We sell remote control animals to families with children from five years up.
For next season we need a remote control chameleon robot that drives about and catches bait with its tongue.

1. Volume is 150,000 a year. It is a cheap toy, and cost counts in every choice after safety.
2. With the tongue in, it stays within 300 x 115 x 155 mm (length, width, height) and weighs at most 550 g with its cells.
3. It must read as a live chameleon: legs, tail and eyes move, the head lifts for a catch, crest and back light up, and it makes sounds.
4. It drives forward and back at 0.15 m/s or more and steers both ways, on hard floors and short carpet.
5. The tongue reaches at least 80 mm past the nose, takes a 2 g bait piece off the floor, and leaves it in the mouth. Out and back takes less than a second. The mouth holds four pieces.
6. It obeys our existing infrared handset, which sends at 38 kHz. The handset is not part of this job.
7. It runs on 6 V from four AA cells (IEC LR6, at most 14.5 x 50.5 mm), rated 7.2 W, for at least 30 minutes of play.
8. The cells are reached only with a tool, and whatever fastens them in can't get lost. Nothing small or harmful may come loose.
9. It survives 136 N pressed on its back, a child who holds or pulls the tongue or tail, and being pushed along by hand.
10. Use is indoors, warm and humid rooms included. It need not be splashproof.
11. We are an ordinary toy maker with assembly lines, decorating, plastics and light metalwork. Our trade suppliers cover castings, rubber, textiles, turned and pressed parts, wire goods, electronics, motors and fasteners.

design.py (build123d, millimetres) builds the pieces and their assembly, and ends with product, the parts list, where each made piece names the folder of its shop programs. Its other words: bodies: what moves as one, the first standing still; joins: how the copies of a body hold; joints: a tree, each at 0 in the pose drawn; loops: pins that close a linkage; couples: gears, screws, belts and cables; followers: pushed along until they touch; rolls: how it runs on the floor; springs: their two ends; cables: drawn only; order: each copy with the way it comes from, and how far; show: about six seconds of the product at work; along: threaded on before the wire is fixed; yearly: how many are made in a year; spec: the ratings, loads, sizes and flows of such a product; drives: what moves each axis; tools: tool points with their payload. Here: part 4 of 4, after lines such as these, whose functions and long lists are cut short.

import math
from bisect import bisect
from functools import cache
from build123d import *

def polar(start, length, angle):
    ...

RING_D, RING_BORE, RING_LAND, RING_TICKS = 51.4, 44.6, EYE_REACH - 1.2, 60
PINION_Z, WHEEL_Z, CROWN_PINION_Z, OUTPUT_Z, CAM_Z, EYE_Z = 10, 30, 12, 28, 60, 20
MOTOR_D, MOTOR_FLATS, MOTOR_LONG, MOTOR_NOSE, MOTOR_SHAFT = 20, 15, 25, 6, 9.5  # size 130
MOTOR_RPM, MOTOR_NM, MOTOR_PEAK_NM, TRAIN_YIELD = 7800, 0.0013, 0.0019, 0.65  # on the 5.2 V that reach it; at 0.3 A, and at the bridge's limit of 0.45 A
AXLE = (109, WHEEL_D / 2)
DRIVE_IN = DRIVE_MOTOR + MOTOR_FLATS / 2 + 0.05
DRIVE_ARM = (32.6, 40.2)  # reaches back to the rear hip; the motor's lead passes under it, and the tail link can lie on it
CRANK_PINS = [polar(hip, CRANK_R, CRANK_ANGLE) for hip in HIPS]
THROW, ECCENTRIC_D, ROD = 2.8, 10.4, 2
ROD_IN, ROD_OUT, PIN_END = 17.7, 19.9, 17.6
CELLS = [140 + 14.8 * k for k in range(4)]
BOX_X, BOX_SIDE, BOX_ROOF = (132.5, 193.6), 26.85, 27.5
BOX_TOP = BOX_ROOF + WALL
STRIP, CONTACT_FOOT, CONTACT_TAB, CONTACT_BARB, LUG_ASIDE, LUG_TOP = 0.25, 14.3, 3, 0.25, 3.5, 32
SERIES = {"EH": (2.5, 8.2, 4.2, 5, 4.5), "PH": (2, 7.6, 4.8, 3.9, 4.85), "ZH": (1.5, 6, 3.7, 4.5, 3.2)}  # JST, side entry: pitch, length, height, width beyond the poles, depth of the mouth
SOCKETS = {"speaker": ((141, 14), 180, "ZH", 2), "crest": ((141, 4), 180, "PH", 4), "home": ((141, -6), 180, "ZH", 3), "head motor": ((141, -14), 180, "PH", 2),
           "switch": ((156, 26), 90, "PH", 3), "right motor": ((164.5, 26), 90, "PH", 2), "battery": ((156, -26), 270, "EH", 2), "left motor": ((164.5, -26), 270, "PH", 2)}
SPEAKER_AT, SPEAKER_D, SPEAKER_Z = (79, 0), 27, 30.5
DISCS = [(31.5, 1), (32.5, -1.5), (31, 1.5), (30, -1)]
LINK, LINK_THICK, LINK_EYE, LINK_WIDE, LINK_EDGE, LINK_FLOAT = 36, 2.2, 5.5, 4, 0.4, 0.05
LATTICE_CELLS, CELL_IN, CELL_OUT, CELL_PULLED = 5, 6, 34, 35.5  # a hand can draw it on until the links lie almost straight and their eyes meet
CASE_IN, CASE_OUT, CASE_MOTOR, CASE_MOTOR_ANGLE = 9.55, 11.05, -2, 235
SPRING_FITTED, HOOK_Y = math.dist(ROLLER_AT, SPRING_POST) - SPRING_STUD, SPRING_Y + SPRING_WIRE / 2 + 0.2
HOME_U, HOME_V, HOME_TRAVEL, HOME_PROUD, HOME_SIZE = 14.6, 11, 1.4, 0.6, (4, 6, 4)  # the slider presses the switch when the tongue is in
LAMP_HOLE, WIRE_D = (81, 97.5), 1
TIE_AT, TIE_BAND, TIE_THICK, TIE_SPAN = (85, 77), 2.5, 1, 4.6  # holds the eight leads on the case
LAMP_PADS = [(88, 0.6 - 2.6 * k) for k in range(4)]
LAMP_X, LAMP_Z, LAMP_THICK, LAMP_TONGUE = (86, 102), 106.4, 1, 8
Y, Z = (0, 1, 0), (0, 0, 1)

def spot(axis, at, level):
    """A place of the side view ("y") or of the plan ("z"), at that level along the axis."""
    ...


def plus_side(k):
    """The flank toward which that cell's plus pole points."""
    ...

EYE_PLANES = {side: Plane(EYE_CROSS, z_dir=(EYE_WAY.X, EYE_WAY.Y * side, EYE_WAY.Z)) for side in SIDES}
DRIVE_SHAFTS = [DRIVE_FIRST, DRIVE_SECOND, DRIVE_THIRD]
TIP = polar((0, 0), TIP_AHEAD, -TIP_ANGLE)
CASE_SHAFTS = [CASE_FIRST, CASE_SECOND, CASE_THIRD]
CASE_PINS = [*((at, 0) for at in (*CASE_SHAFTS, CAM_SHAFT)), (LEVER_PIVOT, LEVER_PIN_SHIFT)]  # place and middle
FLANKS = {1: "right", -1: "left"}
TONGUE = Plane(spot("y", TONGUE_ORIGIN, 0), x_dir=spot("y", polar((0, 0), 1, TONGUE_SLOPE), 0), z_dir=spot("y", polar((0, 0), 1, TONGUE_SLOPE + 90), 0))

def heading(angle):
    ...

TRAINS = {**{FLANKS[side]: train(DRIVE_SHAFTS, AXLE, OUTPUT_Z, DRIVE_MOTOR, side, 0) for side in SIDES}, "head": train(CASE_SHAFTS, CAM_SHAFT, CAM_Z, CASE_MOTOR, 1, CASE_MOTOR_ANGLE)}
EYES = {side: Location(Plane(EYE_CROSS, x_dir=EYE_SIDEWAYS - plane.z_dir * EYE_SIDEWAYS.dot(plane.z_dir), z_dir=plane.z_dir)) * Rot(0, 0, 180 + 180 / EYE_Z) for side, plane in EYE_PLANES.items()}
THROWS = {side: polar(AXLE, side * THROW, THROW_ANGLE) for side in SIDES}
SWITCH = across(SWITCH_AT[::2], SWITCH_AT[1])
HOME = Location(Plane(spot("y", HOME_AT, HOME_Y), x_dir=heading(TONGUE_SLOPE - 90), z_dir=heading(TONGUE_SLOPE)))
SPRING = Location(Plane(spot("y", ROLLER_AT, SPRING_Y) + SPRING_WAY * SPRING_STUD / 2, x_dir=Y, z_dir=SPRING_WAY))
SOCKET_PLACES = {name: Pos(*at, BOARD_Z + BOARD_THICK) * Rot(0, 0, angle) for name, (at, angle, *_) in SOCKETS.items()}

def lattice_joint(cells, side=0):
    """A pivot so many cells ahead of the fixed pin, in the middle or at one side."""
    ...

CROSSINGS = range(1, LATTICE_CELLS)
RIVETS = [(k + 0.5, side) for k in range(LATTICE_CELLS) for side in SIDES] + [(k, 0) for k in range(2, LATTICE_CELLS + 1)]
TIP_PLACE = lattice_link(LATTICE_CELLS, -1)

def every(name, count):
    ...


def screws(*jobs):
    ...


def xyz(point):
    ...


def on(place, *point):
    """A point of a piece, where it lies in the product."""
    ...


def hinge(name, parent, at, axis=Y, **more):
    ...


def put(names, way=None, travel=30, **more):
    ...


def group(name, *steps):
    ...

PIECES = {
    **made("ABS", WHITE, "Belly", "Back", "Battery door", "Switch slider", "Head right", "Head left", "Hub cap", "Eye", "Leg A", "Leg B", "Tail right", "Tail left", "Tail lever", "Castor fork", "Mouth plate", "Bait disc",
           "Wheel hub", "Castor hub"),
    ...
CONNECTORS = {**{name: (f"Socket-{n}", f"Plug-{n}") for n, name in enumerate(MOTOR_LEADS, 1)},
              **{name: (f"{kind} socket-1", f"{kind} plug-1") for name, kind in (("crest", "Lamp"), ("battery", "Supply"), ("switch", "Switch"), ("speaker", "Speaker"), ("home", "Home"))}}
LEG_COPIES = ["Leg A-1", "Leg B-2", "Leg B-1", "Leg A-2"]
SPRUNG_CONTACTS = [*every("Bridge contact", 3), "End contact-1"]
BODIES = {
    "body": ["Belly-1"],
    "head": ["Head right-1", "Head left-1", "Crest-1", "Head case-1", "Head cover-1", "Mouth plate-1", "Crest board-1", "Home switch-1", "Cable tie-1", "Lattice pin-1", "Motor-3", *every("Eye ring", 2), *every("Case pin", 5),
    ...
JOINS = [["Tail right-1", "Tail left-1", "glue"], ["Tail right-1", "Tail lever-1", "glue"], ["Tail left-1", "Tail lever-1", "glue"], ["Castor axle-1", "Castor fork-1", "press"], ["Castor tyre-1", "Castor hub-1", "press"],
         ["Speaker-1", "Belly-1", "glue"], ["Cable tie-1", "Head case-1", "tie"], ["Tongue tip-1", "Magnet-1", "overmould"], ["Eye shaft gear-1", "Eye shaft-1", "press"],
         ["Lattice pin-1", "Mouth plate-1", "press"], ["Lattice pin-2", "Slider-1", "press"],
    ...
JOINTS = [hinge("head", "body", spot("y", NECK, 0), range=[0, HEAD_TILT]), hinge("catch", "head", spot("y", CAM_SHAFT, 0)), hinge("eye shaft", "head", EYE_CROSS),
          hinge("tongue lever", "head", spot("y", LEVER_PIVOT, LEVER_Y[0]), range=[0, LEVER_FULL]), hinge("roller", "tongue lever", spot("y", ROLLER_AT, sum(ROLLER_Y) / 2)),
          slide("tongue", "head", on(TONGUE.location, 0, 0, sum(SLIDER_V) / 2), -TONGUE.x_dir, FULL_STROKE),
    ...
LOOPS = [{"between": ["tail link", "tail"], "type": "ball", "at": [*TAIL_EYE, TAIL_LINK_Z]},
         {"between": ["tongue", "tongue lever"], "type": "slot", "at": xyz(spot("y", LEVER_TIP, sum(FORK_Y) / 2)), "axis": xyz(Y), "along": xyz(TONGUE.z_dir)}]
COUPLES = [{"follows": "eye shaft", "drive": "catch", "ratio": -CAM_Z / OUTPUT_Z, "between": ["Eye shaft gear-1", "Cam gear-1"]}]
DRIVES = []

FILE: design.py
# The three gear trains
for n, (name, parent, shafts, side, motor_angle, last, last_copy, last_teeth) in enumerate((
        ("right", "body", DRIVE_SHAFTS, 1, 0, "right wheel", "Output gear-1", OUTPUT_Z), ("left", "body", DRIVE_SHAFTS, -1, 0, "left wheel", "Output gear-2", OUTPUT_Z),
        ("head", "head", CASE_SHAFTS, 1, CASE_MOTOR_ANGLE, "catch", "Cam gear-1", CAM_Z)), 1):
    stages = [(last, last_copy, 1), (f"{name} third", f"Compound gear-{2 * n}", -last_teeth / PINION_Z), (f"{name} second", f"Compound gear-{2 * n - 1}", -WHEEL_Z / PINION_Z),
              (f"{name} crown", f"Crown gear-{n}", -WHEEL_Z / CROWN_PINION_Z), (f"{name} pinion", f"Motor pinion-{n}", side * WHEEL_Z / PINION_Z)]
    for (driver, driver_copy, _), (body, body_copy, ratio) in zip(stages, stages[1:]):
        BODIES[body] = [body_copy]
        JOINTS.append(hinge(body, parent, TRAINS[name][body.split()[1]].position, heading(motor_angle) if "pinion" in body else Y))
        COUPLES.append({"follows": body, "drive": driver, "ratio": ratio, "between": [body_copy, driver_copy]})
    BODIES[f"{name} pinion"].append(f"Motor rotor-{n}")
    JOINS.append([f"Motor pinion-{n}", f"Motor rotor-{n}", "press"])
    gearing = abs(math.prod(ratio for *_, ratio in stages))
    DRIVES.append({"joint": last, "by": [f"Motor-{n}", f"Motor rotor-{n}"], "rated": round(MOTOR_NM * gearing * TRAIN_YIELD, 3), "peak": round(MOTOR_PEAK_NM * gearing * TRAIN_YIELD, 3), "speed": round(6 * MOTOR_RPM / gearing)})

# Each flank: wheel, leg linkage and eye
for n, (side, name) in enumerate(FLANKS.items(), 1):
    BODIES |= {f"{name} wheel": [f"{piece}-{n}" for piece in ("Axle", "Output gear", "Eccentric", "Wheel hub", "Tyre")], f"{name} eccentric rod": [f"Eccentric rod-{n}"], f"{name} coupling rod": [f"Coupling rod-{n}"],
               f"{name} eye": [f"Eye-{n}", f"Eye gear-{n}", *screws(f"{name} eye")]}
    JOINS += [*([f"{piece}-{n}", f"Axle-{n}", "press"] for piece in ("Output gear", "Eccentric", "Wheel hub")), [f"Tyre-{n}", f"Wheel hub-{n}", "press"], [f"Eye pinion-{n}", "Eye shaft-1", "press"],
              [f"Eye ring-{n}", f"Head {name}-1", "glue"]]
    JOINTS += [hinge(f"{name} wheel", "body", spot("y", AXLE, side * DRIVE_IN)), hinge(f"{name} eccentric rod", f"{name} wheel", spot("y", THROWS[side], side * ROD_IN)),
               hinge(f"{name} coupling rod", f"{name} front leg", spot("y", CRANK_PINS[0], side * ROD_OUT)), hinge(f"{name} eye", "head", on(EYES[side], 0, 0, RING_LAND), EYE_PLANES[side].z_dir)]
    LOOPS += [{"between": [f"{name} {rod_name} rod", f"{name} {end} leg"], "at": xyz(spot("y", at, side * (y + ROD / 2))), "axis": xyz(Y)}
              for rod_name, end, at, y in (("eccentric", "front", CRANK_PINS[0], ROD_IN), ("coupling", "rear", CRANK_PINS[1], ROD_OUT))]
    COUPLES.append({"follows": f"{name} eye", "drive": "eye shaft", "ratio": -side, "between": [f"Eye gear-{n}", f"Eye pinion-{n}"]})

# The lattice: each link hangs on the one behind it in the other layer
LAYERS = {1: "upper link", -1: "lower link"}
LINK_COPIES = {(0, 1): "Half link-1", (0, -1): "Half link-2", (LATTICE_CELLS, 1): "Half link-3", (LATTICE_CELLS, -1): "Tongue tip-1",
               **{(k, layer): f"{piece}-{k}" for k in CROSSINGS for layer, piece in ((1, "Tongue link"), (-1, "Lower link"))}}
for (k, layer), link_copy in sorted(LINK_COPIES.items()):
    name, behind = f"{LAYERS[layer]} {k}", f"{LAYERS[-layer]} {k - 1}"
    middle, rear = (on(TONGUE.location, *lattice_joint(*at), 0) for at in ((k, 0), (k - 0.5, layer)))
    held = [(k - 0.5, -1), *([(k, 0)] if k < LATTICE_CELLS else []), (k + 0.5, 1)] if layer == -1 else [(k, 0)] if k == LATTICE_CELLS else []
    BODIES[name] = [link_copy, *(f"Rivet-{n}" for n, at in enumerate(RIVETS, 1) if at in held)]
    JOINS += [[rivet_copy, link_copy, "stake"] for rivet_copy in BODIES[name][1:]]
    JOINTS.append(hinge(name, ("head", "tongue")[k], middle, TONGUE.z_dir) if k < 2 else hinge(name, behind, rear, TONGUE.z_dir))
    if k == 1 or k > 1 and layer == 1:
        LOOPS.append({"between": [name, behind if k == 1 else f"{LAYERS[-1]} {k}"], "at": rear if k == 1 else middle, "axis": xyz(TONGUE.z_dir)})
BODIES[f"{LAYERS[-1]} {LATTICE_CELLS}"] += ["Magnet-1"]

UP, DOWN, RIGHT, LEFT = Vector(Z), -Vector(Z), Vector(Y), -Vector(Y)


def motor_steps(n, way, outward):
    """A train goes into its open case from the crown gear up."""
    return [group(f"motor {n}", put([f"Motor-{n}", f"Motor rotor-{n}"]), put(f"Motor pinion-{n}", -way)),
            put(f"Crown gear-{n}", outward), put(f"@motor {n}", outward), put(f"Compound gear-{2 * n - 1}", outward), put(f"Compound gear-{2 * n}", outward)]


def drive_steps(n, side):
    name, out = FLANKS[side], RIGHT * side
    return [*motor_steps(n, heading(0), out), group(f"{name} axle", put(f"Axle-{n}"), put(f"Output gear-{n}", -out)), put(f"@{name} axle", out, 40), put(f"Drive cover {name}-1", out), put(screws(f"{name} cover"), out),
            put(f"Eccentric rod-{n}", out), put(f"Eccentric-{n}", out),
            group(f"{name} cranks", put(f"Hip crank-{2 * n}"), put(f"Coupling rod-{n}", -out), *([put("Tail link-1", -out)] if side == 1 else []), put(screws(f"{name} rear leg"), -out), put(f"Hip crank-{2 * n - 1}", out)),
            put(f"@{name} cranks", out)]


def outside_steps(n, side):
    name, out, axis = FLANKS[side], RIGHT * side, EYE_PLANES[side].z_dir
    return [group(f"{name} wheel", put(f"Wheel hub-{n}"), put(f"Tyre-{n}", -out)), put(f"@{name} wheel", out), put(LEG_COPIES[2 * n - 2:2 * n], out),
            group(f"{name} eye", put(f"Eye ring-{n}"), put(f"Eye-{n}", axis), put(f"Eye gear-{n}", -axis), put(screws(f"{name} eye"), -axis)), put(f"@{name} eye", axis)]


ORDER = [
    put("Belly-1"), put("Door insert-1", DOWN),
    *(step for n, contact_copy in enumerate(SPRUNG_CONTACTS, 1) for step in (group(f"contact {n}", put(contact_copy), put(f"Cell spring-{n}", RIGHT * plus_side(n - 1))), put(f"@contact {n}", DOWN))),
    put("Plus contact-1", DOWN), put("Cell ribbon-1", DOWN), put("Speaker-1", UP),
    group("switch", put(["Power switch-1", "Switch lever-1"]), put("Switch slider-1", RIGHT)), put("@switch", UP), put(screws("switch"), UP),
    put("Tail lever-1", UP),
    group("castor wheel", put("Castor hub-1"), put("Castor tyre-1", LEFT)), group("castor", put("Castor fork-1"), put("@castor wheel", DOWN), put("Castor axle-1", RIGHT)),
    put("@castor", DOWN, 45), put(screws("castor"), UP),
    group("drive", put("Drive frame-1"), put(every("Drive pin", 3), RIGHT, 40), *drive_steps(1, 1), *drive_steps(2, -1)), put("@drive", UP, 60), put(screws("mount"), DOWN), put("Link screw-1", UP),
    group("board", put("Main board-1"), put([socket_copy for socket_copy, _ in CONNECTORS.values()], UP)), put("@board", UP), put(screws("board"), UP),
    group("tip", put("Magnet-1"), put("Tongue tip-1", TONGUE.z_dir)),
    group("lattice", put(LINK_COPIES[0, -1]), *(put(LINK_COPIES[k, -1], -TONGUE.z_dir) for k in range(1, LATTICE_CELLS)), put("@tip", -TONGUE.z_dir),
          put([LINK_COPIES[k, 1] for k in range(LATTICE_CELLS + 1)], TONGUE.z_dir), put(every("Rivet", len(RIVETS) - 1), TONGUE.z_dir), put(f"Rivet-{len(RIVETS)}", -TONGUE.z_dir)),
    group("slider", put("Slider-1"), put("Lattice pin-2", -TONGUE.z_dir)), group("mouth plate", put("Mouth plate-1"), put("Lattice pin-1", TONGUE.z_dir)),
    group("eye shaft", put("Eye shaft-1"), put("Eye shaft gear-1", LEFT, 40)), group("lever", put("Tongue lever-1"), put("Roller-1", LEFT)),
    group("gearbox", put("Head case-1"), put(every("Case pin", len(CASE_PINS)), RIGHT), put(["Home switch-1", "Home plunger-1"], RIGHT), put(screws("home"), RIGHT), *motor_steps(3, heading(CASE_MOTOR_ANGLE), RIGHT),
          put("@eye shaft", RIGHT, 45), put("Cam gear-1", RIGHT), put("@slider", RIGHT), put("@lever", RIGHT), put("Crest board-1", RIGHT), put("Head cover-1", RIGHT), put(screws("case"), RIGHT), put("Tongue spring-1", RIGHT),
          put("@lattice", -TONGUE.z_dir), put("@mouth plate", -TONGUE.z_dir), put(screws("right plate"), RIGHT), put(screws("left plate"), LEFT), put("Eye pinion-1", RIGHT), put("Eye pinion-2", LEFT),
          put("Cable tie-1", in_place="tied")),
    group("head", put("Head left-1"), put("@gearbox", RIGHT, 50), put("Crest-1", RIGHT), put("Head right-1", RIGHT, 50), put(screws("skull"), RIGHT)),
    *(step for n in range(1, len(DISCS) + 1) for step in (group(f"disc {n}", put(f"Bait disc-{n}"), put(f"Disc core-{n}", UP)), put(f"@disc {n}", UP))),
    # The head goes onto the open body with its leads free; they are plugged in, and the back is slid in under the nape
    put("@head", path=[[0, 0, 9.5], [-120, 0, 0]]), *(step for n, (side, name) in enumerate(FLANKS.items(), 1) for step in (put(f"Hub cap-{n}", RIGHT * side), put(screws(f"{name} cap"), RIGHT * side))),
    *(put(plug_copy, (*polar((0, 0), 1, SOCKETS[name][1]), 0), 8) for name, (_, plug_copy) in CONNECTORS.items()),
    group("back", put("Back-1"), put("Back lens-1", DOWN, 60), put(screws("lens"), DOWN)), put("@back", path=[[0, 0, 3.7], [8, 0, 0], [40, 0, 90]]), put(screws("body"), DOWN),
    *outside_steps(1, 1), *outside_steps(2, -1),
    group("tail", put("Tail left-1"), put("Tail right-1", RIGHT)), put("@tail", (1, 0, 0)),
    put(every("Cell", len(CELLS)), DOWN), put("Battery door-1", path=[[-1.9, 0, -0.3], [0, 0, -30]], turn={"at": [BOX_X[1], 0, 10], "axis": xyz(Y), "angle": -12}), put("Door screw-1", DOWN),
]


def lead(name, way, *cores):
    """The cores of a plug's lead. way: the stops (body, point, step from core to core) that they share; a core: colour, its own last points, its final direction."""
    place, (*_, series, poles), wires = SOCKET_PLACES[name], SOCKETS[name], []
    pitch, _, high, *_ = SERIES[series]
    for k, (colour, own, last) in enumerate(cores):
        aside = k - (len(cores) - 1) / 2
        stops = [("body", Vector(on(place, 2, pitch * (poles - 1) / (len(cores) - 1) * aside, high / 2))), *((body, Vector(point) + Vector(step) * aside) for body, point, step in way), *((way[-1][0], Vector(point)) for point in own)]
        legs = [(q - p).normalized() for (_, p), (_, q) in zip(stops, stops[1:])]
        ways = [place.x_axis.direction, *((a + b).normalized() for a, b in zip(legs, legs[1:])), Vector(last).normalized()]
        wires.append({"d": WIRE_D, "finish": f"{colour} plastic", "through": [[body, xyz(point), xyz(along)] for (body, point), along in zip(stops, ways)]})
    return wires


def motor_tag(name, which):
    return on(TRAINS[name]["motor"], 3.6 * which, 6.1, -MOTOR_LONG - 2.4)


def over_the_edge(name, side):
    x = SOCKETS[name][0][0]
    return [("body", (x, side * 33.6, 54.6), (-1.2 * side, 0, 0))]


def to_the_neck(y):
    """Past the lift finger and round a slack loop in the throat."""
    return [("body", (x, y - drift, z), (0, -1.1, 0)) for x, drift, z in ((118, 0, 57.5), (104, 1, 50.5), (97, 2, 42), (88, 2, 38), (81.5, 2, 42.5), (84.5, 2, 49.5))]


def under_the_tie(aside, row):
    return [("head", (TIE_AT[0] + aside, -CASE_OUT - 1.1 * WIRE_D * (row - 0.5), z), (-1.1, 0, 0)) for z in (TIE_AT[1] - 4, TIE_AT[1], TIE_AT[1] + 4)]


def wheel_motor_lead(side):
    """Down outside the legs' linkage, and in under the cover's arm."""
    name, low = FLANKS[side], (BOX_TOP + DRIVE_ARM[0]) / 2
    way = [*over_the_edge(f"{name} motor", side), *(("body", (x, side * y, z), (-1.2 * side, 0, 0)) for x, y, z in ((166.5, 30.5, 44), (169.5, 26.5, 35), (170.5, 22, low), (170.5, DRIVE_IN, low)))]
    upper, lower = ("red", [(171.2, side * 11.8, 35), (169, side * 13.6, 42.5), motor_tag(name, side)], (-1, 0, 0.1)), ("black", [(169.4, side * 11.6, 33.4), (167, side * 12.8, 36.8), motor_tag(name, -side)], (-1, 0, 0))
    return lead(f"{name} motor", way, *(upper, lower)[::side])


# Rails. +6V: four AA cells, through a Schottky diode, a 2 A resettable fuse and the slide switch, 1.2 A running and 1.7 A if all motors stall; +3V3: regulator on the main board, 0.1 A.
# Right and left motor: one bridge each of two DRV8847 (1 A a bridge, limited to 0.45 A, which spares gears and fingers) on +6V, leads "right motor" and "left motor". Head motor: the third bridge, lead "head motor".
# Speaker: a transistor and 22 ohm from +6V, lead "speaker". Home switch: an input of the controller, lead "home". Crest lamps: three outputs, lead "crest".
# The 38 kHz infrared receiver and the back's lamps stand on the main board, under the lens. Wires are AWG 26.
# Plugs: battery JST EH (3 A); switch, motors and crest JST PH (2 A); speaker and home switch JST ZH (1 A). The middle pole of the two three-pole plugs is empty.
CABLES = [
    *lead("battery", [*over_the_edge("battery", -1), ("body", (155, -32.5, 47), (1.2, 0, 0))],
          ("red", [(150.5, -31.5, 42.5), (144.3, -29.6, 39.5), (140.5, -27.4, 36.5), (CELLS[0], STRIP / 2 - BOX_SIDE, LUG_TOP)], DOWN), ("black", [(165, -31, 41), (178.5, -28, 37.5), (CELLS[-1] - LUG_ASIDE, STRIP / 2 - BOX_SIDE, LUG_TOP)], DOWN)),
    *lead("switch", [*over_the_edge("switch", 1), ("body", (155, 31.5, 44), (-2, 0, 0))], *(("orange", [on(SWITCH, x, -0.2, -4.8)], DOWN) for x in (0, -4))),
    *wheel_motor_lead(1), *wheel_motor_lead(-1),
    *lead("speaker", [("body", (118, 12, 58), (0, -1.1, 0)), ("body", (102, 4, 48), (0, -1.1, 0)), ("body", (98, 0, 33), (0, -1.1, 0)), ("body", (93, 0, 27.2), (0, -1.1, 0))],
          *(("grey", [(SPEAKER_AT[0] + 7, y, SPEAKER_Z - 2.2)], (-1, 0, 0.3)) for y in (1, -1))),
    *lead("crest", [*to_the_neck(-3.4), ("head", (87.5, -9.6, 56), (-0.7, -0.8, 0)), ("head", (86.5, -11.9, 62), (-1.1, 0, 0)), *under_the_tie(0, 1), ("head", (82.5, -16, 91), (-1.1, 0, 0)), ("head", (LAMP_HOLE[0], -10.3, LAMP_HOLE[1]), (-1.1, 0, 0))],
          *((colour, [(x - 3, y / 2 - 3, LAMP_Z - 6.4), (x, y, LAMP_Z)], UP) for colour, (x, y) in zip(("white", "red", "green", "blue"), LAMP_PADS))),
    *lead("home", [*to_the_neck(-8), ("head", (89.5, -13.6, 59), (-0.7, -0.8, 0)), *under_the_tie(1.1, 2), ("head", (84.5, -17.5, 85.5), (-0.8, 0, -0.8)), ("head", (78.5, -20, 82), (0, 0, -1.1)),
                   ("head", (75.5, -18, 73), (0.3, 0, -1.1))],
          *(("yellow", [on(HOME, x, -3.9, HOME_SIZE[0] / 2)], Y) for x in (-2.2, 2.2))),
    *lead("head motor", [*to_the_neck(-13), ("head", (86.5, -16, 58), (-0.7, -0.8, 0)), *under_the_tie(-1.1, 2), ("head", (76, -14.5, 87), (-0.3, -0.9, -0.6)), ("head", (48, -15, 77), (0, -1.1, 0)), ("head", (31, -15, 65), (0, -1.1, 0))],
          ("red", [(20.5, -15, 56), motor_tag("head", -1)], Y), ("black", [(20, -17.5, 55.5), (12.5, -15, 57.5), motor_tag("head", 1)], Y)),
]

product = {
    "name": "Robo Chameleon",
    "yearly": 150000,
    "pieces": PIECES, "bodies": BODIES, "joins": JOINS, "joints": JOINTS, "loops": LOOPS, "couples": COUPLES, "drives": DRIVES, "cables": CABLES, "order": ORDER,
    "followers": [{"joint": "head", "between": ["Cam gear-1", "Drive frame-1"], "toward": -1}, {"joint": "tongue lever", "between": ["Roller-1", "Cam gear-1"], "toward": -1},
                  {"joint": "home plunger", "between": ["Home plunger-1", "Slider-1"], "toward": 1}],
    "springs": [{"copy": "Tongue spring-1", "from": ["tongue lever", on(SPRING, 0, 0, 0)], "to": ["head", on(SPRING, 0, 0, SPRING_FITTED)]}],
    "rolls": {"along": [-1, 0, 0], "wheels": [["right wheel", "Tyre-1"], ["left wheel", "Tyre-2"], ["castor wheel", "Castor tyre-1"]]},
    "tools": [{"on": "Tongue tip-1", "at": on(TIP_PLACE, *TIP, LINK_THICK), "payload_kg": 0.002}],
    "show": [{"light": True, "seconds": 0.3}, {"move": {"roll": 80, "catch": 168}, "seconds": 0.9}, {"move": {"roll": 150, "catch": 0}, "seconds": 0.9},
             {"move": {"catch": -200}, "seconds": 2.8, "steady": True}, {"move": {"roll": 60, "catch": -360}, "seconds": 1.1}],
    "spec": {"size": [271, 102, 138], "grams": 500, "volts": 6, "watts": 7.2},
}
